**Background**

People recovering from stroke, or living with paralysis or multiple sclerosis, need their legs and arms moved daily. Clinics and carers want a motorized arm and leg rehabilitation trainer: a floor-standing cycle without a seat, used from an ordinary chair or the user's own wheelchair. It moves the limbs, helps them or resists them.

**Goals**

- Legs: 60 rpm, 13 Nm continuous, 38 Nm peak. Arms: 60 rpm, 5 Nm continuous, 16 Nm peak. Only one pair trains at a time.
- Pedal radius adjustable from 60 to 100 mm; arm crank height adjustable over 100 mm.
- Foot centres at most 300 mm apart.
- A guide for one weak calf, bearing 30 N sideways.
- A firm handhold during leg work, and a screen readable in both exercises.
- The drive must give way to a spasm.

**Constraints**

- Resting limbs: 15 kg per foot, 4 kg per hand. Peaks: 450 N on one foot, 50 Nm on the leg cranks, 118 N on one hand grip.
- In use, a 200 N pull on the handhold toward the user must not tip it; parked, 100 N.
- Typical wheelchair: 200 mm casters, 610 mm drive wheels, 400 mm wheelbase.
- 24 V DC, 150 W, from 100–240 V mains; IP21.
- Mass 40 kg. One carer rolls it through an 800 mm doorway; parked length at most 1,050 mm.
- 300 a year. Works cost about 2,400 euro; at most 15,000 euro for tooling.
- The maker is a medium-sized medical equipment builder with its own machining, fabrication and assembly. Regional suppliers offer moulding, casting, forging, extrusion, printing, sheet work, springs, rubber and foam, coating, gears and electronics.

---

## What the limbs and the pull ask for

1. **Load cases.** I offer pedal radii of 55, 82.5 and 110 mm. A foot's 450 N at 110 mm gives 49.5 Nm, which agrees with the 50 Nm in the brief. Continuous leg work is 13 Nm × 6.28 rad/s = 82 W. The handhold stands 918 mm high, or 1,031 mm with the arm unit raised, so a 200 N pull tips with up to 206 Nm.

## A drive that fits between two feet

2. **Flat housing.** Everything between the feet spreads them. Two 1.9 mm steel plates stand 50 mm apart on 50 mm square tubes, and the foot centres come to 266 mm. A common geared motor 150 mm long, lying across the machine, would widen the housing by 100 mm and the feet to 366 mm, over the limit.

3. **Two belt stages.** The motor is a flat brushless one, 90 × 27 mm. One stage from its 20 mm pulley would need a pulley about 730 mm across, which strikes the floor under an axis 315 mm high. Two ribbed belts give 4.02 × 8.14 = 32.7:1.
   - Rated torque: 0.44 × 32.7 = 14.4 Nm before losses. Peak: 1.3 × 32.7 = 42.5 Nm. Speed: 2,000 / 32.7 = 61 rpm.
   - The belts can be driven backward and there is no flywheel, so a cramped leg meets little stored energy beyond the motor rotor's.
   - The idler runs on the back of the slow belt and raises the wrap on the 38 mm pulley from 140° to 175°. Its lever is locked, because the drive pulls both ways.

4. **Leg shaft.** It is 42CrMo4, with cranks clamped on 14 mm squares. At the square's root, 450 N acts 91.5 mm out: 41 Nm of bending and 50 Nm of torque, together about 200 MPa against a yield of 650. The nearer 6004 bearing takes 450 × 159.4 / 52.8 = 1.36 kN from the foot.

5. **Discs over the cranks.** Bare cranks would sweep past the plates like shears. Each crank lies in a 416 mm ABS disc, 7.3 mm from the plate, so no finger goes between.

6. **Free foot shells.** Each shell turns on a pin with a 25 mm collar drawn onto the crank. At the journal's root, 450 N × 70.5 mm = 31.7 Nm gives 81 MPa. A spring pinches the bushes with an estimated 0.4 Nm, which holds an empty shell still while a foot turns it easily.

7. **Shells without moulds.** Moulded shells and covers would take most or all of the tooling money for 300 machines a year. The shells are therefore laser-cut and rolled aluminium, welded and lined with foam; the discs are routed. The cost aim decides this.

## Standing firm with little ballast

8. **A front foot that slides.** With short feet the machine resists only about 100 Nm with its column up. Ballast in the rear foot adds 5.3 Nm per kg, so the missing 106 Nm would cost 20 kg. A foot fixed 380 mm further out, where taller users' wheelchairs need it, makes it 1,075 mm long when parked. I slide a 40 mm square tube out of the 50 mm spine instead.
   - It locks 150 mm out for transport, and at 300 and 380 mm for work. Fully in, it would let the parked machine tip at 97 N with the column up. The front bar must lie between casters and drive wheels, and these move with the user's leg length; hence two working stops.
   - A sprung cross pin locks it without tools. A switch keeps both drives off until the foot is within about 9 mm of the first working stop. A second one keeps the arm drive off until the foot is as near to the other.

9. **A wide, heavy rear foot.** The rear foot is a rolled half-round arch, 696 mm long. Its floor plates are 4.76 mm thick and weigh 2.7 kg, 836 mm behind the front feet at the first working stop: 22 Nm more against tipping. Without them the machine would hold 225 − 22 = 203 Nm there, too little for the 200 N pull.
   - The rear levelling feet stand on lugs behind the arch, 0.40 m behind the machine's centre of mass. Under the arch they would let a push of about 140 N at handlebar height rock it onto its transport wheels, and it could roll away from someone leaning on it. From behind the arch they keep the wheels off the floor until it has tipped by 10° or more, so the wheels need no brakes.

## One arm unit for two exercises

10. **Swivel.** A lift-off arm unit would have the carer handle about 12 kg at each change. Mine turns 180° on the column and presents either handlebars or arm cranks. Two cone-pointed knobs draw it down at both ends of the turn.

11. **Column.** A 40 mm tube slides 120 mm in a 50 mm tube leaning 19°, which gives 113 mm of height. The 200 N pull bends it with 62 Nm at the mouth, about 20 MPa. A 120 N gas spring carries most of the weight; a dog-pointed knob locks it in 30 mm steps.

12. **Arm drive.** There is length here, so a 52 mm planetary gearmotor lies along the 76 × 115 mm beam and drives a 2:1 bevel pair. It gives 2.7 × 2 = 5.4 Nm rated, 8.4 × 2 = 16.8 Nm peak and 120 rpm before losses. The shaft's 10 mm squares see about 160 MPa with the peak torque and 118 N on a grip.

13. **Handlebars.** They are 25 × 2 mm stainless tube. A 200 N pull, 168 mm outside the clamp, gives 44 MPa against a yield of about 200.

## Power, braking and leads

14. **Supply.** A bought 150 W adapter keeps mains out of the machine. One motor runs at a time; peak torque is for low speeds. Continuous braking of the legs returns up to 82 W, which goes to a 100 W resistor in a fan's draught; its temperature is to be tested.

15. **Cables.** Four leads hang in a slack loop, climb inside the column and end in one plug under the collar. A pin stops the swivel, so they twist by about half a turn at most. A latching stop button on the screen cuts both the bridges' enable line and the stop relay.

## Making 300 a year

- Frame, beam and feet: laser-cut plate and sawn tube, welded, then coated.
- Shafts, pulleys, pins, collar and bearing flanges: turned; squares and key seats milled.
- Cranks: laser-cut from 12.7 mm plate, broached and slit.
- Guide bushes and sliders: sintered nylon, sized to each lot of tube.
- Pads and buffers: cut on steel-rule dies.
- Bought: motors, bevel gears, belts, bearings, gas spring, display, processor board, adapter, knobs, wheels, labels and foam sleeves.

## Assembly and service

- Weld and coat the frame; slide in the front foot with its lock.
- Fit idler, foot switches, resistor and board in the frame, then leg shaft and countershaft.
- Lay on the slow belt before the large counter pulley goes on, then fit the motor and its belt; draw the slow belt to 400 N a span.
- Lower in the column, wire it, and close with the right plate on two dowels; then fit the bands.
- Fit cranks with discs, pedal pins and shells.
- Build the arm unit on a bench, join its plug, set it on the swivel and add the screen.
- For service, the right crank and the bands come off first, then the right plate; the left plate carries the drive.

## Check against the brief

- **Leg and arm torque and speed:** not shown yet. The ratios leave under 10% for losses in the leg drive, under 5% at the arms' peak, and 2% of leg speed for belt slip. These have to be measured before release; if they are larger, stronger or faster motors are needed.
- **Pedal radius:** met, 55 to 110 mm in three steps. **Arm height:** met, 113 mm. **Foot centres:** met, 266 mm.
- **Foot, crank and grip peaks; resting limbs:** static strength is met at the shaft, pin and square sections worked above, with at most 200 MPa against 650. Fatigue at the squares' notched roots has still to be worked out; welds and clamped joints are to be tested.
- **Calf guide, 30 N:** met with the load at the middle of its padding, where its pivot's 6.2 mm neck sees at most 276 MPa against a yield of about 375. With the load at the padding's far end that grows to 372 MPa, so the pivot needs a stronger steel, such as 42CrMo4. It is a guide, not a brace; twice the load could bend it.
- **Handhold and screen:** met. The handlebars face the user for leg work, and the screen turns 200°.
- **Giving way to a spasm:** to be tested. The motor can still push a cramped leg with 38 Nm, so the controller lets go of either drive when its current jumps; the threshold has to be found in tests.
- **200 N pull in use:** to be tested. On an estimated 45 kg and its centre of mass it holds: 441 N × 0.511 m = 225 Nm against 206, at the first stop with the column up. At the 40 kg wanted it would give only about 200 Nm. With the arm unit turned, the peak drive force of 178 N at a grip would meet an estimated 183 N there. Without losses the drive reaches 187 N, so the second switch keeps it off short of the 380 mm stop, where (225 − 100) × 80 / 300 = 33 Nm more holds about 213 N. This too is to be tested.
- **100 N pull when parked:** met with the handlebars toward the user. With the foot 150 mm out, (225 − 100) / 2 = 62 Nm more than fully in holds about 157 N with the column up, where 97 N would be too little. Park it low and with the arm unit not turned, and set the foot before the user arrives: the switches cannot stop a hand from pulling.
- **Wheelchair:** to be tested. Casters must be tipped over a bar 53 mm high, which a heavy powered chair may not allow: that would take a lower front bar, not drawn yet; users over about 1.85 m keep their knees more bent.
- **24 V, 150 W:** met, 24 V × 6.25 A from an adapter for 100–240 V. **IP21:** to be tested; the bearings' own lips are the only shaft seals.
- **Mass:** missed, an estimated 45 kg against 40. Taking off 5 kg would let the 200 N pull tip it; will the buyer accept 45?
- **Doorway:** met, 696 mm. **Parked length:** met, about 916 mm from the wheels to the handlebars, which reach further than the parked foot.
- **Cost and tooling:** not costed; both have to be priced against the 2,400 and 15,000 euro before release. Mould-free shells, cut plate and standard tube serve both.
- **Still open:** pushed away from the user at handlebar height, it goes over backward at 441 × 0.40 / 1.031 = 171 N at most, as the rear feet stand 0.40 m behind its centre of mass. A label at each end of the beam forbids standing up by it. To tip it onto its wheels, the carer needs about 441 × 0.40 / 0.918 = 192 N at the lowered handlebars. If the risk analysis asks for more than 171 N, the rear feet must stand further back; if 192 N is too much for one carer, the arch needs a tread for the foot. Neither is in the model.

design.py (build123d, millimetres) builds the pieces and their assembly, and ends with product, the parts list, where each made piece names the folder of its shop programs. Part 1 of 5:

FILE: design.py
"""Motorized arm and leg trainer. x points to the user, y to the user's right, z up; the leg crank axis lies over the origin."""
import math
from collections import namedtuple
from functools import cache

from build123d import *


# ---- Stock sheet
BAND_T, BEZEL_T, SHEET_T, PLATE_T, LUG_T, CRANK_T = 1.21, 1.52, 1.9, 3.04, 4.76, 12.7
EDGE_BREAK, BAND_BREAK = 0.3, 0.2  # on the cut edges that a hand meets, where a piece is too large to tumble

# ---- Leg housing
TUBE, TUBE_WALL, TUBE_R = 50, 2.5, 5  # spine and column tube; also the room between the side plates
SLIDE, SLIDE_WALL, SLIDE_R = 40, 2, 4  # the tubes that slide in them; all four are precision tube to EN 10305-5, welded in the middle of the -X wall
HALF = TUBE / 2
SKIN = HALF + SHEET_T
SILL_Z = 22
COLUMN_TOP, COLUMN_LEAN, COLUMN_TRAVEL = (208, 721), 19, 120
SPINE_MOUTH_X = 230
SPINE_LENGTH = 569
FOOT_WORK, FOOT_TRAVEL = 150, 230  # the foot's two working stops, from its parked place, for chair and wheelchair alike; it goes in for transport only
NOSE_STEP_Z = 57
BAND_WIDTH, BAND_DROP = 49.6, 42
FRONT_BAND = [357, (250, 41), 2, (110, 55), 77]  # straights, and (radius, turn) of arcs
FRONT_BAND_SCREWS, FRONT_BAND_STOP, FRONT_BAND_BARS = (39, 270), 104, (395, 528, 702)  # distances down the band
BACK_CENTRE, BACK_R = (518, -175), 937
BACK_TO, BACK_GAP = 167.8, 0.4
BACK_BARS, INLET_ANGLE, INLET_D = (113.5, 125.8, 137.5, 150, 165.5), 161.7, 16
BAR_WIDTH, BAR_T = 16, 8
SWITCH_AT, SWITCH_CUT = (0, 536), (12.9, 19.2)
COLUMN_BARS, SPINE_BARS = (-90, -290), (-100, -260, -420)
COLUMN_DOWEL_Z, SPINE_DOWEL_Z, DOWEL_D, DOWEL_LENGTH = -190, -340, 4, 12

# ---- Feet
ARCH_AT, ARCH_R, ARCH_LEG, ARCH_LENGTH, ARCH_GAP = (-280, 50), 65, 20, 696, 0.2
REAR_FOOT_Y, FRONT_FOOT_Y = 305, 276
REAR_FOOT_OUT, FOOT_LUG, FOOT_LUG_R = 10, (22, 30), 6  # behind the arch, the rear feet keep a leaning user from rocking the machine onto its wheels
REAR_FOOT_X = ARCH_AT[0] - ARCH_R - REAR_FOOT_OUT
FOOT_PLATE_ENDS = (50, 340)  # from the machine's middle
PAD_D, PAD_H, PAD_STUD, LOCK_NUT_T = 32, 10, 30, 4
WHEEL_AT, WHEEL_D, WHEEL_WIDTH, EAR_Y, EAR_R, EAR_WRAP = (-385, 41), 70, 24, 262, 11, 35
FRONT_BAR_AT, FRONT_BAR_D, FRONT_BAR_WALL, FRONT_BAR_LENGTH = (406, 34), 38, 2, 598  # parked 150 out from under the nose, against a pull on the handhold

# ---- Slides
BUSH_FLANGE, BUSH_LENGTH, BUSH_TONGUE, SLIDE_PLAY = 4, 28, (14, 88), 0.5
SLIDER_LENGTH, SLIDER_LIP, PEG_Z, PEG_D = 25, 3, 15, 6
SLOT_WIDTH, STOP_D = 6, 5
KEEPER_Z = -BAND_DROP - FRONT_BAND_SCREWS[0]  # here a screw's tip stands in each guide bush's tongue
BEAD_RELIEF = (8, 0.8)
FOOT_SLIDE_ENDS, LOCK_Z, LOCK_HOLE_D, FINGER_HOLE_D = (-365, 179), -270, 9, 18
LOCK_D, LOCK_NOSE, LOCK_NOSE_R, LOCK_BODY, LOCK_TAIL = 8, 9.5, 3, (10, 14), (6, 8.5)  # diameters and lengths of the foot's lock pin
LOCK_SLEEVE, LOCK_FLOOR, LOCK_PLAY = (14, 33.5), 1.5, 0.1
LOCK_COIL = (0.8, 9, 6, 27)  # wire, outside, active coils, free length: 8 N at rest, 15 N pressed
FOOT_SWITCH_Y, FOOT_SWITCH_LEAD, FOOT_SWITCH_D, FOOT_SWITCH_LENGTH, FOOT_SWITCH_BACK, SWITCH_BOSS = 11, 9, 12, 35, 0.2, (18, 12)
FOOT_SWITCHES_AT = [(FOOT_SWITCH_Y, FOOT_SLIDE_ENDS[0] + stop - FOOT_SWITCH_LEAD) for stop in (FOOT_WORK, FOOT_TRAVEL)]  # the slide's tail uncovers one just before each working stop
COLUMN_FOOT_Z, KINK_Z, COLUMN_STEP, COLUMN_OVERRUN = -300, 34, 30, 2
CLAMP_Z, CLAMP_D, CLAMP_ENDS, DOG_D, DOG_LENGTH = -20, 16, (27.4, 54), 5.5, 4
BUFFER_SIZE, BUFFER_T, BUFFER_LAYERS, BUFFER_STROKE, LOOM_AT, LOOM_HOLE_D = (42, 42, 6), 8, 3, 8, (-5, 5), 18
GAS_AT, GAS_PIN_Z, GAS_PIN_D, GAS_EYE, GAS_TUBE, GAS_ROD, GAS_COLLAR, GAS_STUD = (9.5, -9.5), -125, 6, 12, (15, 160), (6, 172), (10, 2), 11
COLUMN_LENGTH = SLIDER_LIP + BUFFER_LAYERS * BUFFER_T - COLUMN_FOOT_Z
DOUBLER_WIDTH, SPINE_DOUBLER, COLUMN_DOUBLER = 40, (-98, -68), (-COLUMN_LENGTH, -BAND_DROP)

# ---- Leg drive; belt grooves to ISO 9982 PJ
LEG_AXIS, LEG_ANGLE = (0, 315), 64
COUNTER_AXIS, MOTOR_AXIS = (-168, 250), (2, 160)
RIB_PITCH, RIB_ANGLE, GROOVE_DEPTH, GROOVE_FLOOR, BELT_BACK = 2.34, 40, 2, 0.5, 1.6
SLOW_RIBS, SLOW_Y, SLOW_WIDTH = 8, -9, 20.5
FAST_RIBS, FAST_Y, FAST_WIDTH = 4, 13, 13
CRANK_PULLEY_D, COUNTER_HUB_D, COUNTER_PULLEY_D, MOTOR_PULLEY_D, IDLER_D = 160, 38, 180, 20, 50  # 32.7 to 1 on the pitch lines
SLOW_FROM, SLOW_TO = SLOW_Y - SLOW_WIDTH / 2, SLOW_Y + SLOW_WIDTH / 2
FAST_FROM, FAST_TO = FAST_Y - FAST_WIDTH / 2, FAST_Y + FAST_WIDTH / 2
LEG_BEARING, ARM_BEARING = (20, 42, 12, 27), (17, 35, 10, 22.8)  # 6004, 6003: bore, outside, width, inner ring
COUNTER_BEARING, IDLER_BEARING = (12, 28, 8, 17.1), (10, 30, 9, 16.4)  # 6001, 6200
END_PLAY, SLIP, GRIP = 0.3, 0.012, 0.012  # a ring that stands still slips on (H7, g6); one that turns is gripped (m6, M7)
FLANGE_D, FLANGE_FACE_Y, FLANGE_PILOT_D, FLANGE_SCREW_R, LEG_BEARING_Y = 96, 34, 52, 38, 20.4
LEG_SQUARE, LEG_COLLAR_D, PULLEY_HUB_D, PULLEY_HUB_Y, PULLEY_SHRINK = 14, 25, 40, 12, 0.04
KEY, KEY_LENGTH, KEY_Y, KEY_SEAT, KEYWAY_WIDTH, KEYWAY_TO = 6, 28, -4, 3.5, 6.02, 12.8  # DIN 6885 A
LIGHTENING_D, LIGHTENING_R, MAGNET_R, MAGNET_D, MAGNET_H = 25, 46, 68, 6, 3
HUB_FLANGE_D, HUB_FLANGE_T, HUB_PILOT_D, HUB_SCREW_R, WEB_T = 60, 5, 36, 24, 5
MOTOR_D, MOTOR_LENGTH, MOTOR_FACE_Y, MOTOR_SHAFT_D, MOTOR_PILOT_D, MOTOR_SCREW_R = 90, 27, 3, 10, 26, 33
MOTOR_PULLEY_ENDS, MOTOR_SET_Y, MOTOR_FLAT = (6.8, 23.5), 20.8, 4.5
POST_R, POST_ANGLES, POST_SLOT = 58, (75, 180, 285), 6
LEG_SENSOR_ANGLE, SENSOR_SIZE, SENSOR_HOLE = -68, (24, 10, 6), 18
GUARD_AT, GUARD_SIZE, CLIPS = (53, 295), (54, 180, 8), ((34, 365), (34, 272), (52, 365), (70, 218))
LOOM_R, LOOM_ANGLES = 916, range(135, 156, 4)  # clips on the left plate, along the rear band
RESISTOR_CLIP = (-280, 160), -45  # place, and heading of the leads
LEVER_PIVOT, LEVER_ANGLE, LEVER_SWING = (-100, 358), 250, (-24, 11)  # the swing takes up belts from 695 to 721 long
LEVER_IDLER, LEVER_LOCK, LEVER_TAIL = (60, 0), (55, -60), (45, -110)  # radius and angle about the pivot
LEVER_R, WRENCH_SQUARE = 11, 9.8  # 3/8 inch drive, ISO 1174
RESISTOR_AT, RESISTOR_SIZE, RESISTOR_TABS, RESISTOR_PITCH, RESISTOR_POST = (-142, 120), (130, 40, 20), (165, 28, 1.5), 147, (7.1, 10)
FAN_AT, FAN_SIZE, FAN_HOLES, FAN_D = (-160, 118), (60, 60, 15), (50, 50), 56
VENT_WIDTH, VENT_PITCH, OUTLET_AT, OUTLET_LENGTH, OUTLETS = 4, 7, (-10, 470), 50, 14
BOARD_AT, BOARD_SIZE, BOARD_T, STANDOFF_D, STANDOFF_H = (-20, 457), (140, 112), 1.6, 4.2, 8
BOARD_HOLES = [(x, y) for x in (-65, 65) for y in (-51, 42)]
SOCKETS = {"supply": (62, -24), "switch": (62, 18), "resistor": (50, -38), "thermistor": (48, -50), "fan": (-30, 50), "leg motor": (6, -49), "arm motor": (-36, -49),
           "leg sensors": (-64, -27), "leg index": (-64, -11.5), "arm encoder": (-64, 1), "arm index": (-64, 13.5), "screen": (-64, 28), "foot switch": (-44, 50)}

# ---- Discs, pedals and foot shells
DISC_D, DISC_T, DISC_EDGE = 416, 10, 4
DISC_GAP, LEG_CRANK_Y = 7.3, 41.5  # no finger goes between disc and plate
DISC_Y = SKIN + DISC_GAP
DISC_FLOOR = LEG_CRANK_Y - DISC_Y
DISC_PLATE_D, DISC_PLATE_Y = 220, FLANGE_FACE_Y + 1
DISC_RECESS_D, DISC_RECESS = DISC_PLATE_D + 1, DISC_PLATE_Y + LUG_T - DISC_Y
LEG_CRANK_ENDS, LEG_CRANK_WIDTH, LEG_CRANK_CORNER = (-23, 136), 30, 4
SQUARE_ANGLE, CRANK_SLIT, CRANK_SLIT_TO, CRANK_CLAMP_X = 45, 1.5, 20, -15  # all four cranks are slit, and clamped on their squares
PEDAL_RADII = (55, 82.5, 110)
DISC_PLATE_SCREWS, DISC_SCREW = ((25, 9), (25, -9), (69, 9), (69, -9)), (128, 0)
FACE_SCREW, FACE_SINK = (-66, 0), (8, 2.2)
PIN_COLLAR_D, PIN_COLLAR_T, PIN_FLATS = 25, 8.3, 22
PIN_D, PIN_PITCH, PIN_RELIEF, PIN_FILLET, PIN_PLAY = 16, 1.5, (13.7, 2.65), 1.5, 0.15
PEDAL_TUBE, PEDAL_WALL, PEDAL_TUBE_R, PEDAL_FLANGE, PEDAL_BUSH_LENGTH = 25, 2, 3, 6, 18
PIN_SEAT_Y = LEG_CRANK_Y + CRANK_T
PEDAL_Y, PEDAL_END_Y = PIN_SEAT_Y + PIN_COLLAR_T + PEDAL_FLANGE, 267
TIP_D, TIP_Y, TIP_PLAY, TIP_FLAT = 10, 147, 0.05, 4.2  # the pin's outer journal
BUSH_BLOCK_Y, BUSH_BLOCK_LENGTH, TIP_BUSH_D, TIP_BUSH_FLANGE = 151, 14, 12, (18, 1)
BRAKE_COIL, BRAKE_FITTED = (1.8, 14.8, 4, 25), 17  # wire, outside, active coils, free length: 97 N
BRAKE_D, BRAKE_CUP_BORE, BRAKE_CUP_FLOOR, BRAKE_LIFT = 19, 15.5, 3, 1.2
BRAKE_Y = BUSH_BLOCK_Y + BUSH_BLOCK_LENGTH + TIP_BUSH_FLANGE[1]
PIN_END_Y = BRAKE_Y + SHEET_T + BRAKE_FITTED
SHELL_Y, SHELL_TILT, SHELL_R, HEEL_X, TOE_X, TOE_CUT = 133, 27, 66, 71, -121, 18
WALL_TOP = ((TOE_X + TOE_CUT, 15), (-20, 70), (26, 58))
WALL_CREST_R, SOLE_T, SOLE_PAD_T, WALL_PAD_T = 50, PLATE_T, 3, 3
STRAP_X, STRAP_WIDTH, STRAP_T, STRAP_RISE, STRAP_TAIL = 55, 50, 2, 18, 120
STRAP_PLATE_WIDTH, STRAP_SCREW_PITCH, PATCH_T, PATCH_Z = 40, 28, 1.5, 29
ROD_PIVOT, PIVOT_HEAD, PIVOT_TONGUE = (10, 25), (20, 8), (6, 6.5)
PIVOT_THREAD, PIVOT_RELIEF = (8, 15), (6.2, 2.65)
ROD_BLOCK_LENGTH, ROD_BLOCK_SCREW_Z = 30, -25
ROD_D, ROD_ENDS, ROD_FOAM, ROD_FOAM_D, ROD_SEAM_Z, ROD_FLATS, ROD_FLAT_LENGTH = 22, (-40, 250), (140, 290), 40, -34, 17, 36
ROD_HOLLOW, ROD_PIN_R, ROD_SLOT, ROD_SLOT_DEPTH, ROD_WASHER_T, ROD_WAVE_GAP = (19, 140), 8.7, 4.6, 4.5, 2, 0.7
ROD_SWING = (35, 235)  # from the sole's heel, over its top
ROD_FACE_Y = PEDAL_END_Y + PEDAL_FLANGE
ROD_Y, ROD_HEAD_Y = ROD_FACE_Y + ROD_FLATS / 2, ROD_FACE_Y + ROD_FLATS + ROD_WASHER_T + ROD_WAVE_GAP

# ---- Swivel and arm unit
SWIVEL_X, SWIVEL_TURN, SWIVEL_OVERRUN, BEAM_Z = 279, 180, 1, 845
COLLAR_D, COLLAR_H, COLLAR_ROOF, KNOB_Z, KNOB_D = 114, 45, 15, 820, 63
HEAD_D, HEAD_H, HEAD_BORE, HEAD_GROOVE_D, HEAD_GROOVE = 80, 26, 30, 74, 9
STUD_D, STUD_POINT, CONE_DROP, KEEPER_GAP = 8, 3, 0.3, 0.3
STUD_TIP_R = HEAD_GROOVE_D / 2 - STUD_POINT + CONE_DROP
LOOM_SOCKET, LOOM_NOSE, LOOM_FLANGE, LOOM_PLUG = (20, 12), (16, 10), (24, 2), (22, 28)  # diameters and lengths
SWIVEL_BUSH_D, SWIVEL_BUSH_T, SWIVEL_PIN_R, SWIVEL_PIN_D, SWIVEL_SLOT, SWIVEL_SLOT_DEPTH = 86, 2, 26, 6, 7, 4
HEAD_Z = BEAM_Z - COLLAR_ROOF - SWIVEL_BUSH_T - HEAD_H
BEAM_WIDTH, BEAM_HEIGHT, BEAM_WALL, BEAM_R, BEAM_REAR, BEAM_NOSE, NOSE_ANGLE = 76, 115, 3, 6, -314, 71, 15
NOSE_T, NOSE_EDGE = 6.35, 3
BEAM_ROOM = BEAM_WIDTH - 2 * BEAM_WALL
CAP_SCREW_AT, CAP_FLANGE, CAP_FLANGE_HALF = (8, 95), 15, 46
BAR_D, BAR_WALL, BAR_Z, BAR_ROOT, BAR_SIDE, BAR_REACH, BAR_TIP, BAR_BEND, FOAM_D = 25, 2, 73, 9, 200, 199, 40, 60, 36
BLOCK_LENGTH, BLOCK_WIDTH, BLOCK_HEIGHT, BLOCK_SLIT, BLOCK_SCREW_Y, CABLE_WAY, BRANCH_Z = 44, 63.5, 104, 1.6, 22, 16, 93
ARM_AXIS, ARM_ANGLE, ARM_RADIUS = (25, 891), -16, 90
BOSS_D, BOSS_T, BOSS_HUB_D, BOSS_HUB_T, BOSS_SCREW_R = 124, 24, 38, 32, 31
BOSS_PILOT_D, BOSS_PILOT, ARM_BEARING_Y, SHIM_T, SHIM_PLAY = 42, 9, 48, 1, 0.05
ARM_SHAFT_D, ARM_SQUARE, ARM_CRANK_Y, ARM_CRANK_WIDTH, ARM_CRANK_TAIL, ARM_CRANK_CORNER = 20, 10, 77, 24, -25, 9
GRIP_Y, GRIP_LENGTH, GRIP_PIN, GUARD_D, GUARD_T, GRIP_COLLAR = ARM_CRANK_Y + CRANK_T + 2, 140, (12, 70), 76, 8, 9
CARRIER_WALL, CARRIER_HEIGHT, CARRIER_ENDS, CARRIER_PLAY = 8, 80, (-26, 60), 0.2
MODULE, PINION_TEETH, GEAR_TEETH, TOOTH_LENGTH, BACKLASH, APEX_Y = 2, 16, 32, 11, 0.3, 4
GEAR_FRONT, PINION_FRONT, GEAR_HUB, PINION_HUB, PINION_PIN_Z = 14, 24, (34, 30), (25, 48), 42
GEAR_COLLAR_D, GEAR_COLLAR_T, GEAR_KEY_LENGTH, SPACER_LIP = 24, 6, 14, 2
COUPLING_AT, COUPLING_SIZE = (28, -18), (36, 22, 12)
GEARMOTOR_D, GEARMOTOR_LENGTH, GEARMOTOR_PILOT_D, GEARMOTOR_SCREW_R, GEARMOTOR_SHAFT_D = 52, 150, 26, 20, 12
ARM_MAGNET_Y, ARM_SENSOR_R, ARM_SENSOR_ANGLE = 22, 31, 50

# ---- Screen
SEAT_D, SEAT_H, NECK_D, NECK_CUT_Z = 62, 8, 60, 16
NECK_Z = BEAM_Z + BEAM_HEIGHT + SEAT_H
NECK_POST_D, NECK_POST_H, NECK_SPIGOT_D, NECK_GROOVE_Z, NECK_GROOVE_D, NECK_PIN_R = 28, 22, 24, 11, 25, 22
SCREEN_RANGE = (-190, 10)
SCREEN_AT, SCREEN_TILT, SCREEN_TURN = (282, 1086), 10, 3
CASE_SIZE, CASE_R, CASE_WALL, CASE_FLOOR, WINDOW = (188, 128, 23), 9, 3, 2.5, (155, 92)
BEZEL_BAR = (12, 92, 7)
CASE_SCREW_Y, CASE_SCREW_Z, BUTTON_Z = 39, -BEZEL_T - BEZEL_BAR[0] / 2, -14
NECK_H, NECK_SCREWS, NECK_SCREWS_Y, NECK_WINDOW, NECK_WINDOW_Y, NECK_WINDOW_DEPTH = 98, (28, 28), -41, (14, 24), -47, 13
DISPLAY_SIZE, PROCESSOR_SIZE, PROCESSOR_HOLES, PROCESSOR_GAP = (165, 104, 5.5), (90, 56, 1.6), (82, 48), 3

# ---- Mains adapter and leads on the floor
ADAPTER_AT, ADAPTER_ANGLE, ADAPTER_SIZE, ADAPTER_LEAD_Y = (-623, -238), -51, (195, 83, 40), 20
COIL_AT, COIL_R, COIL_TURNS, HANK_AT, HANK_ANGLE, HANK_LENGTH = (-512, -152), 66, 4, (-448, -255), 65, 150
MAINS_PLUG_AT, MAINS_PLUG_ANGLE = (-508, -277), 140

# 42CrMo4 is bought as bright bar, quenched and tempered to a yield of 650 MPa
MATERIALS = {name: material for material, names in {
    "mild steel S235": ["Left plate", "Right plate", "Spine", "Column tube", "Clamp boss", "Band bar", "Rear arch", "Arch cap", "Foot plate", "Foot lug", "Wheel ear", "Foot slide", "Front bar",
                        "Spine doubler", "Column doubler", "Column floor", "Inner column", "Column knee", "Swivel head", "Idler lever", "Beam", "Beam nose", "Beam cap", "Neck post",
                        "Dowel block", "Strap plate", "Switch boss"],
    "structural steel S355": ["Leg crank", "Arm crank"], "steel C45": ["Counter axle"], "alloy steel 42CrMo4": ["Leg shaft", "Arm shaft", "Pedal pin"],
    "free-cutting steel 11SMnPb30": ["Counter hub", "Motor pulley", "Rod block", "Gear spacer", "Bush block", "Brake cup", "Rod pivot", "Lock pin"], "rubber NBR": ["Column buffer"],
    "stainless steel 304": ["Front band", "Rear band", "Handlebar", "Brake washer"], "spring steel": ["Brake spring", "Lock spring"], "aluminium 6063-T6": ["Pedal tube"],
    "aluminium 6061-T6": ["Bearing flange", "Crank pulley", "Counter pulley", "Calf rod", "Collar", "Handlebar block", "Gear carrier", "Crank boss", "Screen case", "Bezel bar", "Idler roller"],
    "aluminium 5052-H32": ["Bezel", "Motor plate", "Sole", "Shell wall", "Disc plate"], "acetal (POM)": ["Pedal bush", "Swivel bush", "Grip core", "Grip guard", "Neck", "Lock sleeve"], "ABS": ["Crank disc"],
    "PA12": ["Guide bush", "Slider"], "foam": ["Sole pad", "Wall pad"], "FR4": ["Motor board"],
}.items() for name in names}

COARSE = {2.5: 0.45, 3: 0.5, 4: 0.7, 5: 0.8, 6: 1, 8: 1.25, 10: 1.5}
CLEARANCE = {3: 3.4, 4: 4.5, 5: 5.5, 6: 6.6, 8: 9}
X, Y, Z = Vector(1, 0, 0), Vector(0, 1, 0), Vector(0, 0, 1)
UP, DOWN = (Align.CENTER, Align.CENTER, Align.MIN), (Align.CENTER, Align.CENTER, Align.MAX)
SIDES = (-1, 1)


# ================================================================ Geometry helpers
def sin(angle):
    return math.sin(math.radians(angle))


def cos(angle):
    return math.cos(math.radians(angle))


def tan(angle):
    return math.tan(math.radians(angle))


def polar(r, angle, centre=(0, 0)):
    return centre[0] + r * cos(angle), centre[1] + r * sin(angle)


def bearing_of(a, b):
    """The direction from a to b, in degrees."""
    return math.degrees(math.atan2(b[1] - a[1], b[0] - a[0]))


def relative(point, origin):
    return point[0] - origin[0], point[1] - origin[1]


def facing(at, z, x=None):
    return Plane(origin=at, z_dir=z, x_dir=x).location


def across(at, y=0, side=1, angle=0):
    """A place on an axis across the machine: Z toward that side, X at the angle above forward."""
    return facing((at[0], y, at[1]), side * Y, (cos(angle), 0, sin(angle)))


def spot(place, x=0, y=0, z=0):
    return (place * Pos(x, y, z)).position


def side_view(point):
    return point.X, point.Z


def run_length(steps):
    return sum(s[0] * math.radians(abs(s[1])) if isinstance(s, tuple) else s for s in steps)


def walk(start, heading, steps, distance=math.inf):
    """Point and heading after that distance along straights and (radius, turn) arcs."""
    for step in steps:
        part = min(run_length([step]), distance)
        distance -= part
        if isinstance(step, tuple):
            radius = math.copysign(step[0], step[1])
            centre = polar(radius, heading + 90, start)
            heading += math.degrees(part / radius)
            start = polar(radius, heading - 90, centre)
        else:
            start = polar(part, heading, start)
    return start, heading


def path_edges(start, heading, steps, right=0):
    """The edges of such a path, shifted to its right."""
    edges = []
    for step in steps:
        stations = [walk(start, heading, [step], run_length([step]) * f) for f in (0, 0.5, 1)]
        a, b, c = (polar(right, h - 90, p) for p, h in stations)
        edges.append(Edge.make_three_point_arc(a, b, c) if isinstance(step, tuple) else Edge.make_line(a, c))
        start, heading = stations[-1]
    return edges


def strip(start, heading, steps, thickness):
    """The section of a bent strip that lies to the right of the path."""
    near, far = path_edges(start, heading, steps), path_edges(start, heading, steps, thickness)
    return Face(Wire([*near, Edge.make_line(near[-1] @ 1, far[-1] @ 1), *far, Edge.make_line(far[0] @ 0, near[0] @ 0)]))


def round_about(circles):
    """Start, heading and steps of a taut loop round (centre, radius) circles, anticlockwise; a negative radius is passed on its other side."""
    runs = []
    for (a, ra), (b, rb) in zip(circles, circles[1:] + circles[:1]):
        span = math.dist(a, b)
        runs.append((bearing_of(a, b) - math.degrees(math.asin((rb - ra) / span)), math.sqrt(span**2 - (rb - ra) ** 2)))
    steps = []
    for (heading, length), (following, _), (_, r) in zip(runs, runs[1:] + runs[:1], circles[1:] + circles[:1]):
        steps += [length, (abs(r), (following - heading) % 360 if r > 0 else -((heading - following) % 360))]
    return polar(circles[0][1], runs[0][0] - 90, circles[0][0]), runs[0][0], steps


def hull(circles):
    return Face(Wire(path_edges(*round_about(circles))))


def stepped(start, *steps):
    """(r, z) points of a stepped skin or bore, from (diameter, up to z) pairs."""
    points = []
    for d, to in steps:
        points += [(d / 2, start), (d / 2, to)]
        start = to
    return points


def turned(outside, inside=None, edge=0.5):
    """The half section of a turned piece, with its square outer corners chamfered."""
    ring = outside + (inside[::-1] if inside else [(0, outside[-1][1]), (0, outside[0][1])])
    points = []
    for before, (r, z), after in zip(ring[-1:] + ring, ring, ring[1:] + ring[:1]):
        a, b = Vector(*before) - Vector(r, z), Vector(*after) - Vector(r, z)
        if r and edge and abs(a.dot(b)) < 1e-9 and a.cross(b).Z < 0 and min(a.length, b.length) > 2 * edge:
            points += [(r + v.X, z + v.Y) for v in (a.normalized() * edge, b.normalized() * edge)]
        else:
            points.append((r, z))
    return points


def half_section(points):
    return Face(Wire.make_polygon([(r, 0, z) for r, z in points]))


def rim_at(piece, r, z):
    """The circular edge of a turned piece at that point of its section."""
    return piece.edges().filter_by(GeomType.CIRCLE).filter_by(lambda e: abs(e.radius - r) < 0.01 and abs(e.arc_center.Z - z) < 0.01)


def coil_spring(coil, fitted):
    wire, outside, *_ = coil
    with BuildPart() as piece:
        Cylinder(outside / 2, fitted, align=UP)
        Hole(outside / 2 - wire)
    return piece.part


def rib_places(middle, count):
    return [middle + (k - (count - 1) / 2) * RIB_PITCH for k in range(count)]


def grooves(d, middle, count, depth=GROOVE_DEPTH):
    """(r, z) points of a pulley's V grooves."""
    top = GROOVE_FLOOR / 2 + GROOVE_DEPTH * tan(RIB_ANGLE / 2)
    low = top - depth * tan(RIB_ANGLE / 2)
    return [p for z in rib_places(middle, count) for p in ((d / 2, z - top), (d / 2 - depth, z - low), (d / 2 - depth, z + low), (d / 2, z + top))]


def rounded(width, height, radius, at=(0, 0)):
    with BuildSketch() as rectangle:
        with Locations(at):
            RectangleRounded(width, height, radius)
    return rectangle.sketch


def pin_slot(r, width, pin_d, turn):
    """The curved slot in which a pin goes from turn[0] to turn[1]."""
    short = math.degrees((width - pin_d) / 2 / r)
    with BuildSketch() as slot:
        SlotArc(Edge.make_circle(r, start_angle=turn[0] + short, end_angle=turn[1] - short), width)
    return slot.sketch


def box_section(width, height, wall, radius):
    with BuildSketch() as section:
        RectangleRounded(width, height, radius)
        RectangleRounded(width - 2 * wall, height - 2 * wall, radius - wall, mode=Mode.SUBTRACT)
    return section.sketch


# A hole: kind is "drilled", "flat" (with a flat floor), "pointed" (ends in the drill's cone), "reamed", "tapped" (through) or "blind" (tapped, with the drill's run-out);
# sink is a countersink's diameter.
Bore = namedtuple("Bore", "at along d depth kind sink pitch", defaults=("drilled", 0, 0))


def pitch_of(bore):
    return bore.pitch or COARSE[bore.d]


def drill(bores):
    """Cuts the holes in the piece that is being built."""
    for bore in bores:
        with Locations(facing(bore.at, bore.along)):
            Cylinder(bore.d / 2, bore.depth, align=UP, mode=Mode.SUBTRACT)
            if bore.sink:
                Cone(bore.sink / 2, 0, bore.sink / 2, align=UP, mode=Mode.SUBTRACT)
            if bore.kind in ("pointed", "blind"):
                pitch = pitch_of(bore) if bore.kind == "blind" else 0
                core, deep = (bore.d - pitch) / 2, bore.depth + 3 * pitch
                Cylinder(core, deep, align=UP, mode=Mode.SUBTRACT)
                with Locations((0, 0, deep)):
                    Cone(core, 0, core / tan(59), align=UP, mode=Mode.SUBTRACT)


def tapped(bores):
    """The threads among these holes, as the product lists them."""
    return [{"male": False, "d": b.d, "pitch": pitch_of(b), "from": list(Vector(b.at)), "to": list(Vector(b.at) + Vector(b.along) * b.depth)}
            for b in bores if b.kind in ("tapped", "blind")]


def screwed(d, start, end, pitch=0):
    return [{"male": True, "d": d, "pitch": pitch or COARSE[d], "from": [0, 0, start], "to": [0, 0, end]}]


# ================================================================ Places
COLUMN = Pos(COLUMN_TOP[0], 0, COLUMN_TOP[1]) * Rot(0, COLUMN_LEAN, 0)
SPINE = Pos(SPINE_MOUTH_X, 0, SILL_Z + HALF) * Rot(0, 90, 0)
FOOT_LOCK = SPINE * facing((0, SLIDE / 2 - SLIDE_WALL, LOCK_Z), Y)
SWITCH_SEATS = [SPINE * facing((-HALF, *at), -X, Z) for at in FOOT_SWITCHES_AT]
FOOT_SWITCHES = [seat * Pos(0, 0, FOOT_SWITCH_BACK - TUBE_WALL) for seat in SWITCH_SEATS]
CORNER, SLIDE_CORNER = (Y - X).normalized(), (SLIDE / 2 - SLIDE_R) * math.sqrt(2) + SLIDE_R
CLAMP = COLUMN * facing((0, 0, CLAMP_Z), CORNER, Z)
KINK = side_view(spot(COLUMN, z=KINK_Z))
KNEE_LEAN = 90 - bearing_of(KINK, (SWIVEL_X, HEAD_Z))
KNEE_LENGTH, KNEE_MITRE = math.dist(KINK, (SWIVEL_X, HEAD_Z)), (KNEE_LEAN - COLUMN_LEAN) / 2
BAND_START, BAND_HEADING = side_view(spot(COLUMN, x=HALF + PLATE_T + BAND_T, z=-BAND_DROP)), -90 - COLUMN_LEAN
BAND_END = walk(BAND_START, BAND_HEADING, FRONT_BAND)[0]
BACK_FROM = 180 - COLUMN_LEAN - math.degrees(math.acos((spot(COLUMN.inverse(), BACK_CENTRE[0], 0, BACK_CENTRE[1]).X + HALF + BACK_GAP) / (BACK_R - BAND_T)))
BELT_ANGLE = bearing_of(MOTOR_AXIS, COUNTER_AXIS)
POSTS = [polar(POST_R, BELT_ANGLE + a, MOTOR_AXIS) for a in POST_ANGLES]
MOTOR_SCREWS = [polar(MOTOR_SCREW_R, BELT_ANGLE + a) for a in (60, 180, 300)]
LEG_SENSOR = polar(MAGNET_R + SENSOR_HOLE - 3, LEG_SENSOR_ANGLE, LEG_AXIS)
FLANGE_SCREWS = [polar(FLANGE_SCREW_R, a) for a in (45, 135, 225, 315)]
HUB_SCREWS = [polar(HUB_SCREW_R, a) for a in (0, 90, 180, 270)]
GEARMOTOR_SCREWS = [polar(GEARMOTOR_SCREW_R, a) for a in (45, 135, 225, 315)]
IDLER_AXIS, LOCK_AT = (polar(r, LEVER_ANGLE + angle, LEVER_PIVOT) for r, angle in (LEVER_IDLER, LEVER_LOCK))
RESISTOR = across(RESISTOR_AT, RESISTOR_POST[1] - SKIN)
RESISTOR_POSTS = [(RESISTOR_AT[0] + s * RESISTOR_PITCH / 2, RESISTOR_AT[1]) for s in SIDES]
BOARD = across(BOARD_AT, -SKIN + STANDOFF_H, 1, 180)
BEAM = Pos(SWIVEL_X, 0, BEAM_Z)
ARM_IN_BEAM = relative(ARM_AXIS, (SWIVEL_X, BEAM_Z))
NECK_POST = Pos(SWIVEL_X, 0, NECK_Z)
NECK = NECK_POST * Rot(0, 0, SCREEN_TURN)
SCREEN_ON_NECK = across(relative(SCREEN_AT, (SWIVEL_X, NECK_Z)), angle=SCREEN_TILT) * facing((0, 0, 0), X, Z)
SCREEN = NECK * SCREEN_ON_NECK


def corners(size):
    return [(i * size[0] / 2, j * size[1] / 2) for i in SIDES for j in SIDES]


def on_front_band(distance):
    """A place on the band's outer face, Z outward and Y across the machine."""
    (x, z), heading = walk(BAND_START, BAND_HEADING, FRONT_BAND, distance)
    return Pos(x, 0, z) * Rot(0, -heading, 0)


def on_rear_band(angle):
    x, z = polar(BACK_R, angle, BACK_CENTRE)
    return Pos(x, 0, z) * Rot(0, 90 - angle, 0)


# Bars carry the bands and the right plate; five more of the same kind lie on the tubes and carry the plate alone
BAR_PLACES = [*(p * Pos(0, 0, -BAND_T) for p in [*map(on_front_band, FRONT_BAND_BARS), *map(on_rear_band, BACK_BARS)]),
              *(tube * facing((-HALF - BAR_T, 0, z), -X, Z) for tube, places in ((COLUMN, COLUMN_BARS), (SPINE, SPINE_BARS)) for z in places)]
BAR_ENDS = [side_view(spot(p, z=-BAR_T / 2)) for p in BAR_PLACES]
DOWEL_PLACES = [tube * facing((-HALF - BAR_T / 2, HALF, z), Y, Z) for tube, z in ((COLUMN, COLUMN_DOWEL_Z), (SPINE, SPINE_DOWEL_Z))]
COLUMN_STOP_Z = -BAND_DROP - FRONT_BAND_STOP
STANDOFFS = [side_view(spot(BOARD, *p)) for p in BOARD_HOLES]
# On the left plate, with Y the way of the leads from the board
PLATE_CLIPS = [across(at, -HALF, 1, heading + 90) for at, heading in (*((polar(LOOM_R, a, BACK_CENTRE), a + 90) for a in LOOM_ANGLES), RESISTOR_CLIP)]


def leg(side, y=0):
    """On the leg axis, X toward that side's pedal."""
    return across(LEG_AXIS, side * y, side, LEG_ANGLE + 90 * (1 - side))


def pedal(side, y=0):
    return leg(side, y) * Pos(PEDAL_RADII[0], 0, 0)


def pedal_tube(side, y):
    return across(side_view(spot(pedal(side))), side * y, side, -SHELL_TILT)


def rod_block(side):
    """On the block's outer face; the right one is turned, so that its slot mirrors the left one's."""
    return pedal_tube(side, ROD_FACE_Y) * Rot(0, 0, 45 * (1 + side))


def shell(side):
    """Under the middle of the sole, X toward the heel."""
    return Pos(spot(pedal(side, SHELL_Y))) * Rot(0, SHELL_TILT, 0) * Pos(0, 0, PEDAL_TUBE / 2)


def strap(side):
    """Across the shell, Y toward the outer wall."""
    return shell(side) * Pos(STRAP_X, 0, 0) * Rot(0, 0, 90 * (1 - side))


def arm(side, y=0):
    return across(ARM_AXIS, side * y, side, ARM_ANGLE + 90 * (1 - side))


def grip(side, y=0):
    return arm(side, GRIP_Y + y) * Pos(ARM_RADIUS, 0, 0)


def boss(side):
    """On the beam's side, X downward."""
    return across(ARM_AXIS, side * BEAM_WIDTH / 2, side, -90)


def handlebar(side):
    return BEAM * Pos(0, 0, BAR_Z) * Rot(90 * (1 - side), 0, 0)


def fallen_rod():
    """The calf rod's direction when the end of its sleeve lies on the rear arch."""
    pivot, rim = side_view(spot(pedal(-1))), math.hypot(ROD_FOAM[1], ROD_FOAM_D / 2)
    span = math.dist(pivot, ARCH_AT)
    return (bearing_of(pivot, ARCH_AT) - math.degrees(math.acos((span**2 + rim**2 - ARCH_R**2) / (2 * span * rim)) + math.atan2(ROD_FOAM_D / 2, ROD_FOAM[1]))) % 360


ROD_ANGLE = fallen_rod()
ROD = Pos(spot(pedal(-1, ROD_Y))) * Rot(0, 90 - ROD_ANGLE, 0)
PINION = facing((ARM_AXIS[0], APEX_Y, ARM_AXIS[1]), X, Z)
GEARMOTOR = PINION * Pos(0, 0, CARRIER_ENDS[1])
ADAPTER = Pos(*ADAPTER_AT, 0) * Rot(0, 0, ADAPTER_ANGLE)


# ================================================================ Frame
def side_outline():
    """What both side plates share: the outline with its notch for the arch, and the holes of flange and axle."""
    rear = polar(BACK_R, 180 - math.degrees(math.asin((SILL_Z - BACK_CENTRE[1]) / BACK_R)), BACK_CENTRE)
    top = polar(BACK_R, BACK_FROM, BACK_CENTRE)
    with BuildSketch() as plate:
        with BuildLine():
            RadiusArc(rear, top, BACK_R)
            Line(top, BAND_START)
            add(path_edges(BAND_START, BAND_HEADING, FRONT_BAND))
            Polyline(BAND_END, (BAND_END[0], NOSE_STEP_Z), (SPINE_MOUTH_X + BUSH_FLANGE, NOSE_STEP_Z), (SPINE_MOUTH_X + BUSH_FLANGE, SILL_Z), rear)
        make_face()
        with Locations(ARCH_AT):
            Circle(ARCH_R + ARCH_GAP, mode=Mode.SUBTRACT)
            Rectangle(2 * (ARCH_R + ARCH_GAP), ARCH_AT[1], align=(Align.CENTER, Align.MAX), mode=Mode.SUBTRACT)
        with Locations(LEG_AXIS):
            Circle(FLANGE_PILOT_D / 2 + 0.15, mode=Mode.SUBTRACT)
            with Locations(*FLANGE_SCREWS):
                Circle(CLEARANCE[5] / 2, mode=Mode.SUBTRACT)
        with Locations(COUNTER_AXIS):
            Circle(CLEARANCE[6] / 2, mode=Mode.SUBTRACT)
    return plate.sketch


def plate_rims(plate, openings):
    """The edges of a side plate's outline and of these openings, on both faces."""
    rims = [face.outer_wire().length for face in (*side_outline().faces(), *openings.faces())]
    wires = [wire for face in plate.faces().filter_by(Axis.Z) for wire in face.wires()]
    return [edge for wire in wires if any(abs(wire.length - rim) < 0.01 for rim in rims) for edge in wire.edges()]


def lever_slots():
    with BuildSketch() as slots:
        for width, (r, angle) in ((CLEARANCE[6], LEVER_LOCK), (20, LEVER_IDLER), (15, LEVER_TAIL)):
            add(Pos(LEVER_PIVOT) * pin_slot(r, width, width, [LEVER_ANGLE + angle + swing for swing in LEVER_SWING]))
    return slots.sketch


def left_plate_flat():
    with BuildSketch() as plate:
        add(side_outline())
        with Locations(SWITCH_AT):
            Rectangle(*SWITCH_CUT, mode=Mode.SUBTRACT)
        # The disc hides all of these
        with Locations(*POSTS):
            Circle(CLEARANCE[5] / 2, mode=Mode.SUBTRACT)
        with Locations(LEVER_PIVOT):
            Circle(CLEARANCE[6] / 2, mode=Mode.SUBTRACT)
        add(lever_slots(), mode=Mode.SUBTRACT)
    return plate.sketch


# Self-clinching standoffs lie flush in these
LEFT_PLATE_BORES = [Bore((*at, SHEET_T), -Z, d, SHEET_T) for d, places in ((STANDOFF_D, STANDOFFS), (RESISTOR_POST[0], RESISTOR_POSTS)) for at in places]


def make_left_plate():
    with BuildPart() as piece:
        extrude(left_plate_flat(), SHEET_T, dir=Z)
        chamfer(plate_rims(piece, lever_slots()), EDGE_BREAK)
        drill(LEFT_PLATE_BORES)
    return piece.part


def right_plate_openings():
    with BuildSketch() as openings:
        # A finger reaches the foot's lock pin through these
        with Locations(*[side_view(spot(SPINE, *bore.at)) for bore in SPINE_LOCK_HOLES]):
            Circle(FINGER_HOLE_D / 2)
        # The fan blows in low, onto the brake resistor
        for x in range(-3 * VENT_PITCH, 4 * VENT_PITCH, VENT_PITCH):
            with Locations((FAN_AT[0] + x, FAN_AT[1])):
                SlotOverall(2 * math.sqrt((FAN_D / 2) ** 2 - x**2), VENT_WIDTH, rotation=90)
        # The air leaves past the board, behind the disc
        with Locations(OUTLET_AT), GridLocations(VENT_PITCH, 0, OUTLETS, 1):
            SlotOverall(OUTLET_LENGTH, VENT_WIDTH, rotation=90)
    return openings.sketch


def right_plate_flat():
    with BuildSketch() as plate:
        add(side_outline())
        with Locations(*BAR_ENDS):
            Circle(CLEARANCE[4] / 2, mode=Mode.SUBTRACT)
        add(right_plate_openings(), mode=Mode.SUBTRACT)
        with Locations(FAN_AT), Locations(*corners(FAN_HOLES)):
            Circle(CLEARANCE[5] / 2, mode=Mode.SUBTRACT)
    return plate.sketch


# Plate and dowel blocks are drilled together while a mandrel lines up the two bearing flanges, which then stay on their plates
RIGHT_PLATE_BORES = [Bore((*side_view(spot(place)), 0), Z, DOWEL_D + 0.02, SHEET_T, "reamed") for place in DOWEL_PLACES]
DOWEL_BLOCK_BORES = [Bore((0, 0, 0), -Z, DOWEL_D - 0.02, BAR_WIDTH, "reamed")]


def make_right_plate():
    with BuildPart() as piece:
        extrude(right_plate_flat(), SHEET_T, dir=Z)
        chamfer(plate_rims(piece, right_plate_openings()), EDGE_BREAK)
        drill(RIGHT_PLATE_BORES)
    return piece.part


def make_dowel_block():
    with BuildPart() as piece:
        Box(BAR_WIDTH, BAR_T, BAR_WIDTH, align=DOWN)
        drill(DOWEL_BLOCK_BORES)
    return piece.part


def wall_thread(y, z, d=5):
    """A thread through the +X wall of the spine or the column tube; it is tapped through the doubler too, after welding."""
    return Bore((HALF, y, z), -X, d, TUBE_WALL, "tapped")


SPINE_STOP_BORES = [wall_thread(0, KEEPER_Z)]
# The foot locks in its parked place and at its two working stops, and nowhere between
SPINE_LOCK_HOLES = [Bore((0, HALF, LOCK_Z + out), -Y, LOCK_HOLE_D, TUBE_WALL) for out in (0, FOOT_WORK, FOOT_TRAVEL)]
SPINE_BORES = [*SPINE_STOP_BORES, *SPINE_LOCK_HOLES, *(Bore((-HALF, *at), X, FOOT_SWITCH_D + 0.5, TUBE_WALL) for at in FOOT_SWITCHES_AT)]
COLUMN_BORES = [wall_thread(0, -BAND_DROP - s) for s in (FRONT_BAND_SCREWS[0], FRONT_BAND_STOP)]
# The band's lower screw holds in the doubler alone, and ends in this hole, out of the slider's way
COLUMN_TIP_HOLE = Bore((HALF, 0, -BAND_DROP - FRONT_BAND_SCREWS[1]), -X, CLEARANCE[5], TUBE_WALL)
CLAMP_SEAT = Bore(CORNER * HALF * math.sqrt(2) + Z * CLAMP_Z, -CORNER, CLAMP_D, 14)


def make_spine():
    with BuildPart() as piece:
        extrude(box_section(TUBE, TUBE, TUBE_WALL, TUBE_R), -SPINE_LENGTH)
        drill(SPINE_BORES)
    return piece.part


def make_column_tube():
    with BuildPart() as piece:
        extrude(box_section(TUBE, TUBE, TUBE_WALL, TUBE_R), -COLUMN_LENGTH)
        drill([*COLUMN_BORES, COLUMN_TIP_HOLE, CLAMP_SEAT])
    return piece.part


def doubler_place(ends):
    return facing((HALF, 0, sum(ends) / 2), X, Z)


def doubler_flat(ends):
    with BuildSketch() as doubler:
        Rectangle(ends[1] - ends[0], DOUBLER_WIDTH)
    return doubler.sketch


SPINE_DOUBLER_BORES, COLUMN_DOUBLER_BORES = ([Bore(spot(doubler_place(ends).inverse(), *bore.at) + Z * PLATE_T, -Z, bore.d, PLATE_T, "tapped") for bore in bores]
                                             for ends, bores in ((SPINE_DOUBLER, SPINE_STOP_BORES), (COLUMN_DOUBLER, [*COLUMN_BORES, COLUMN_TIP_HOLE._replace(d=5)])))


def make_spine_doubler():
    with BuildPart() as piece:
        extrude(doubler_flat(SPINE_DOUBLER), PLATE_T)
        drill(SPINE_DOUBLER_BORES)
    return piece.part


def make_column_doubler():
    with BuildPart() as piece:
        extrude(doubler_flat(COLUMN_DOUBLER), PLATE_T)
        drill(COLUMN_DOUBLER_BORES)
    return piece.part


def column_washer(size, loom_d, rod_d):
    """With holes for the cables and for the gas spring's rod."""
    with BuildSketch() as washer:
        RectangleRounded(*size)
        for at, d in ((LOOM_AT, loom_d), (GAS_AT, rod_d)):
            with Locations(at):
                Circle(d / 2, mode=Mode.SUBTRACT)
    return washer.sketch


def column_floor_flat():
    return column_washer((TUBE - 1, TUBE - 1, TUBE_R), LOOM_HOLE_D + 3, CLEARANCE[5])


def make_column_floor():
    with BuildPart() as piece:
        extrude(column_floor_flat(), PLATE_T)
    return piece.part


def column_buffer_flat():
    return column_washer(BUFFER_SIZE, LOOM_HOLE_D, GAS_COLLAR[0] + 1)


def make_column_buffer():
    """A stack of these is the column's lower stop, and keeps the cables off the floor's edge."""
    with BuildPart() as piece:
        extrude(column_buffer_flat(), BUFFER_T)
    return piece.part


CLAMP_BOSS_SECTION = turned(stepped(CLAMP_ENDS[0], (CLAMP_D - 0.1, CLAMP_ENDS[1])))

CLAMP_BOSS_BORES = [Bore((0, 0, CLAMP_ENDS[1]), -Z, 8, CLAMP_ENDS[1] - CLAMP_ENDS[0], "tapped")]


def make_clamp_boss():
    with BuildPart() as piece:
        revolve(half_section(CLAMP_BOSS_SECTION), Axis.Z)
        drill(CLAMP_BOSS_BORES)
    return piece.part


BAND_BAR_BORES = [Bore((0, 0, 0), -Z, 5, BAR_T, "tapped"), Bore((0, HALF, -BAR_T / 2), -Y, 4, 8, "blind")]


def make_band_bar():
    with BuildPart() as piece:
        Box(BAR_WIDTH, TUBE, BAR_T, align=DOWN)
        drill(BAND_BAR_BORES)
    return piece.part


def band_holes(origin, places, d):
    return [Bore(spot(origin.inverse() * p, z=1), spot(origin.inverse() * p, z=-1) - spot(origin.inverse() * p), d, BAND_T + 2) for p in places]


FRONT_BAND_HOLES, BAND_HOLE_D = (*FRONT_BAND_SCREWS, FRONT_BAND_STOP, *FRONT_BAND_BARS), 6.2
FRONT_BAND_PLACE = across(BAND_START, 0, -1, BAND_HEADING)
REAR_BAND, INLET_HOLE_D = [(BACK_R, BACK_FROM - BACK_TO)], INLET_D + 0.3
REAR_BAND_PLACE = across(polar(BACK_R, BACK_TO, BACK_CENTRE), 0, -1, BACK_TO - 90)


def strip_rim(bent, thickness):
    """The edges of a bent strip's sides and ends."""
    return bent.faces().filter_by(lambda face: any(abs(edge.length - thickness) < 0.01 for edge in face.edges())).edges()


def make_front_band():
    with BuildPart() as piece:
        extrude(strip((0, 0), 0, FRONT_BAND, BAND_T), BAND_WIDTH / 2, both=True)
        chamfer(strip_rim(piece, BAND_T), BAND_BREAK)
        drill(band_holes(FRONT_BAND_PLACE, map(on_front_band, FRONT_BAND_HOLES), BAND_HOLE_D))
    return piece.part


def make_rear_band():
    with BuildPart() as piece:
        extrude(strip((0, 0), 0, REAR_BAND, BAND_T), BAND_WIDTH / 2, both=True)
        chamfer(strip_rim(piece, BAND_T), BAND_BREAK)
        drill(band_holes(REAR_BAND_PLACE, map(on_rear_band, BACK_BARS), BAND_HOLE_D))
        drill(band_holes(REAR_BAND_PLACE, [on_rear_band(INLET_ANGLE)], INLET_HOLE_D))
    return piece.part


ARCH_PATH = ((-ARCH_R, -ARCH_LEG), 90, [ARCH_LEG, (ARCH_R, -180), ARCH_LEG])
ARCH_ROOM = ARCH_R - SHEET_T - 0.1
ARCH_NOTCH_WIDTH, ARCH_NOTCH_ANGLE = TUBE + 2 * ARCH_GAP, math.degrees(math.asin((SILL_Z + TUBE + ARCH_GAP - ARCH_AT[1]) / (ARCH_R - SHEET_T)))


def make_rear_arch():
    with BuildPart() as piece:
        extrude(strip(*ARCH_PATH, SHEET_T), ARCH_LENGTH / 2, both=True)
        chamfer(strip_rim(piece, SHEET_T), EDGE_BREAK)
        # The spine goes through the front leg, and is welded to both legs
        with BuildSketch():
            Polygon((0, 0), (0, -ARCH_R), (2 * ARCH_R, -ARCH_R), polar(2 * ARCH_R, ARCH_NOTCH_ANGLE), align=None)
        extrude(amount=ARCH_NOTCH_WIDTH / 2, both=True, mode=Mode.SUBTRACT)
    return piece.part


def arch_cap_flat():
    with BuildSketch() as cap:
        with BuildLine():
            ThreePointArc((-ARCH_ROOM, 0), (0, ARCH_ROOM), (ARCH_ROOM, 0))
            Polyline((ARCH_ROOM, 0), (ARCH_ROOM, -ARCH_LEG), (-ARCH_ROOM, -ARCH_LEG), (-ARCH_ROOM, 0))
        make_face()
    return cap.sketch


def make_arch_cap():
    with BuildPart() as piece:
        extrude(arch_cap_flat(), SHEET_T, dir=Z)
    return piece.part


FOOT_LUG_BORES = [Bore((0, 0, LUG_T), -Z, 8, LUG_T, "tapped")]


def foot_lug_flat():
    """It stands behind the arch, in line with the foot plate inside; the levelling foot is at its origin."""
    with BuildSketch() as lug:
        with Locations((REAR_FOOT_OUT, 0)):
            Rectangle(*FOOT_LUG, align=(Align.MAX, Align.CENTER))
        fillet(lug.vertices().filter_by(lambda v: v.X < 0), FOOT_LUG_R)
    return lug.sketch


def make_foot_lug():
    with BuildPart() as piece:
        extrude(foot_lug_flat(), LUG_T, dir=Z)
        drill(FOOT_LUG_BORES)
    return piece.part


def foot_plate_flat():
    """It floors one half of the arch, and weights the rear foot against a pull on the handlebar."""
    with BuildSketch() as plate:
        with Locations((0, sum(FOOT_PLATE_ENDS) / 2 - REAR_FOOT_Y)):
            Rectangle(2 * ARCH_ROOM, FOOT_PLATE_ENDS[1] - FOOT_PLATE_ENDS[0])
    return plate.sketch


def make_foot_plate():
    with BuildPart() as piece:
        extrude(foot_plate_flat(), LUG_T)
    return piece.part


WHEEL_EAR_BORES = [Bore((0, 0, LUG_T), -Z, 8, LUG_T, "tapped")]


def wheel_ear_flat():
    """A gusset that follows the arch's leg and part of its round."""
    arch = relative(ARCH_AT, WHEEL_AT)
    waist, top = polar(ARCH_R, 180, arch), polar(ARCH_R, 180 - EAR_WRAP, arch)
    shoulder = polar(EAR_R, bearing_of((0, 0), top) + math.degrees(math.acos(EAR_R / math.hypot(*top))))
    with BuildSketch() as ear:
        with BuildLine():
            ThreePointArc(shoulder, (-EAR_R, 0), (0, -EAR_R))
            Polyline((0, -EAR_R), (waist[0], -EAR_R), waist)
            RadiusArc(waist, top, ARCH_R)
            Line(top, shoulder)
        make_face()
    return ear.sketch


def make_wheel_ear():
    with BuildPart() as piece:
        extrude(wheel_ear_flat(), LUG_T, dir=Z)
        drill(WHEEL_EAR_BORES)
    return piece.part


# ================================================================ Slides
def stop_slot(stop_z, travel):
    """The slot for a stop screw, on the +X wall of a sliding tube."""
    with BuildSketch(Plane((SLIDE / 2, 0, stop_z - travel / 2), x_dir=Z, z_dir=X)) as slot:
        SlotOverall(travel + STOP_D, SLOT_WIDTH)
    return slot.sketch


def peg_holes(end_z):
    return [Bore((0, s * SLIDE / 2, end_z + PEG_Z), -s * Y, PEG_D, SLIDE_WALL) for s in SIDES]


BAR_NOTCH = Bore(spot(SPINE.inverse(), FRONT_BAR_AT[0], SLIDE / 2, FRONT_BAR_AT[1]), -Y, FRONT_BAR_D + 0.1, SLIDE)
SLIDE_LOCK_HOLES = [Bore((0, s * SLIDE / 2, LOCK_Z), -s * Y, LOCK_D, SLIDE_WALL) for s in SIDES]


def make_foot_slide():
    with BuildPart() as piece:
        extrude(Plane.XY.offset(FOOT_SLIDE_ENDS[0]) * box_section(SLIDE, SLIDE, SLIDE_WALL, SLIDE_R), FOOT_SLIDE_ENDS[1] - FOOT_SLIDE_ENDS[0])
        extrude(stop_slot(KEEPER_Z, FOOT_TRAVEL), -SLIDE_WALL, mode=Mode.SUBTRACT)
        drill([*peg_holes(FOOT_SLIDE_ENDS[0]), *SLIDE_LOCK_HOLES])
        drill([BAR_NOTCH])
    return piece.part


# The foot's lock is a sprung cross pin that stands in both walls of the slide; z = 0 is the inside of the right wall
LOCK_SEAT_Z = 2 * SLIDE_WALL - SLIDE
LOCK_FITTED = -LOCK_BODY[1] - LOCK_SEAT_Z - LOCK_FLOOR
LOCK_STROKE = LOCK_FITTED - LOCK_TAIL[1]
LOCK_PIN_SECTION = turned(stepped(-LOCK_BODY[1] - LOCK_TAIL[1], (LOCK_TAIL[0], -LOCK_BODY[1]), (LOCK_BODY[0] - LOCK_PLAY, 0), (LOCK_D - LOCK_PLAY, LOCK_NOSE)), edge=0)
LOCK_SLEEVE_SECTION = turned(stepped(-SLIDE_WALL, (LOCK_D - LOCK_PLAY, 0), LOCK_SLEEVE), edge=0.4)
LOCK_SLEEVE_BORE = Bore((0, 0, LOCK_SLEEVE[1]), -Z, LOCK_BODY[0], LOCK_SLEEVE[1] - LOCK_FLOOR, "flat")


def make_lock_pin():
    """Pressed just under the spine's face, its round nose slips under the wall."""
    with BuildPart() as piece:
        revolve(half_section(LOCK_PIN_SECTION), Axis.Z)
        fillet(piece.edges().group_by(Axis.Z)[-1], LOCK_NOSE_R)
    return piece.part


def make_lock_sleeve():
    with BuildPart() as piece:
        revolve(half_section(LOCK_SLEEVE_SECTION), Axis.Z)
        drill([LOCK_SLEEVE_BORE])
    return piece.part


def make_lock_spring():
    return coil_spring(LOCK_COIL, LOCK_FITTED)


SWITCH_BOSS_SECTION = turned(stepped(0, SWITCH_BOSS))
SWITCH_BOSS_BORES = [Bore((0, 0, SWITCH_BOSS[1]), -Z, FOOT_SWITCH_D, SWITCH_BOSS[1], "tapped", pitch=1)]


def make_switch_boss():
    with BuildPart() as piece:
        revolve(half_section(SWITCH_BOSS_SECTION), Axis.Z)
        drill(SWITCH_BOSS_BORES)
    return piece.part


FRONT_BAR_BORES = [Bore((FRONT_BAR_D / 2, 0, s * FRONT_FOOT_Y), -X, CLAMP_D, 5) for s in SIDES]


def make_front_bar():
    with BuildPart() as piece:
        Cylinder(FRONT_BAR_D / 2, FRONT_BAR_LENGTH)
        Hole(FRONT_BAR_D / 2 - FRONT_BAR_WALL)
        drill(FRONT_BAR_BORES)
    return piece.part


def bead_relief(outside, start, length):
    """Cuts the groove for the outer tube's weld bead in the piece that is being built."""
    with Locations((BEAD_RELIEF[1] - outside / 2, 0, start)):
        Box(BEAD_RELIEF[1], BEAD_RELIEF[0], length, align=(Align.MAX, Align.CENTER, Align.MIN), mode=Mode.SUBTRACT)


def make_guide_bush():
    """Guide bushes and sliders are sintered to suit the sizes of each lot of tube."""
    outside = TUBE - 2 * TUBE_WALL - 0.4
    with BuildPart() as piece:
        with BuildSketch():
            RectangleRounded(TUBE - 0.4, TUBE - 0.4, TUBE_R - 2)
        extrude(amount=BUSH_FLANGE)
        with BuildSketch():
            RectangleRounded(outside, outside, TUBE_R - TUBE_WALL + 0.5)
        extrude(amount=-BUSH_LENGTH)
        chamfer(piece.edges().group_by(Axis.Z)[0], 0.8)
        Box(outside / 2, *BUSH_TONGUE, align=(Align.MIN, Align.CENTER, Align.MAX))
        with BuildSketch():
            RectangleRounded(SLIDE + SLIDE_PLAY, SLIDE + SLIDE_PLAY, SLIDE_R)
        extrude(amount=BUSH_TONGUE[1], both=True, mode=Mode.SUBTRACT)
        # One corner is open for the column's clamp boss
        with Locations(facing(CORNER * (HALF + 5) + Z * (CLAMP_Z + CLAMP_D / 2 + 1), Z, CORNER)):
            Box(HALF, CLAMP_D + 1, BUSH_LENGTH, align=DOWN, mode=Mode.SUBTRACT)
        bead_relief(outside, -BUSH_LENGTH, BUSH_LENGTH)
        drill([Bore((HALF, 0, KEEPER_Z), -X, 5.8, 6)])
    return piece.part


def slider_peg():
    """Its ramp faces +X."""
    with BuildPart() as peg:
        Cylinder(PEG_D / 2 - 0.1, 0.8, align=UP)
        split(bisect_by=Plane((PEG_D / 2, 0, 0.1), z_dir=(sin(20), 0, cos(20))), keep=Keep.BOTTOM)
    return peg.part
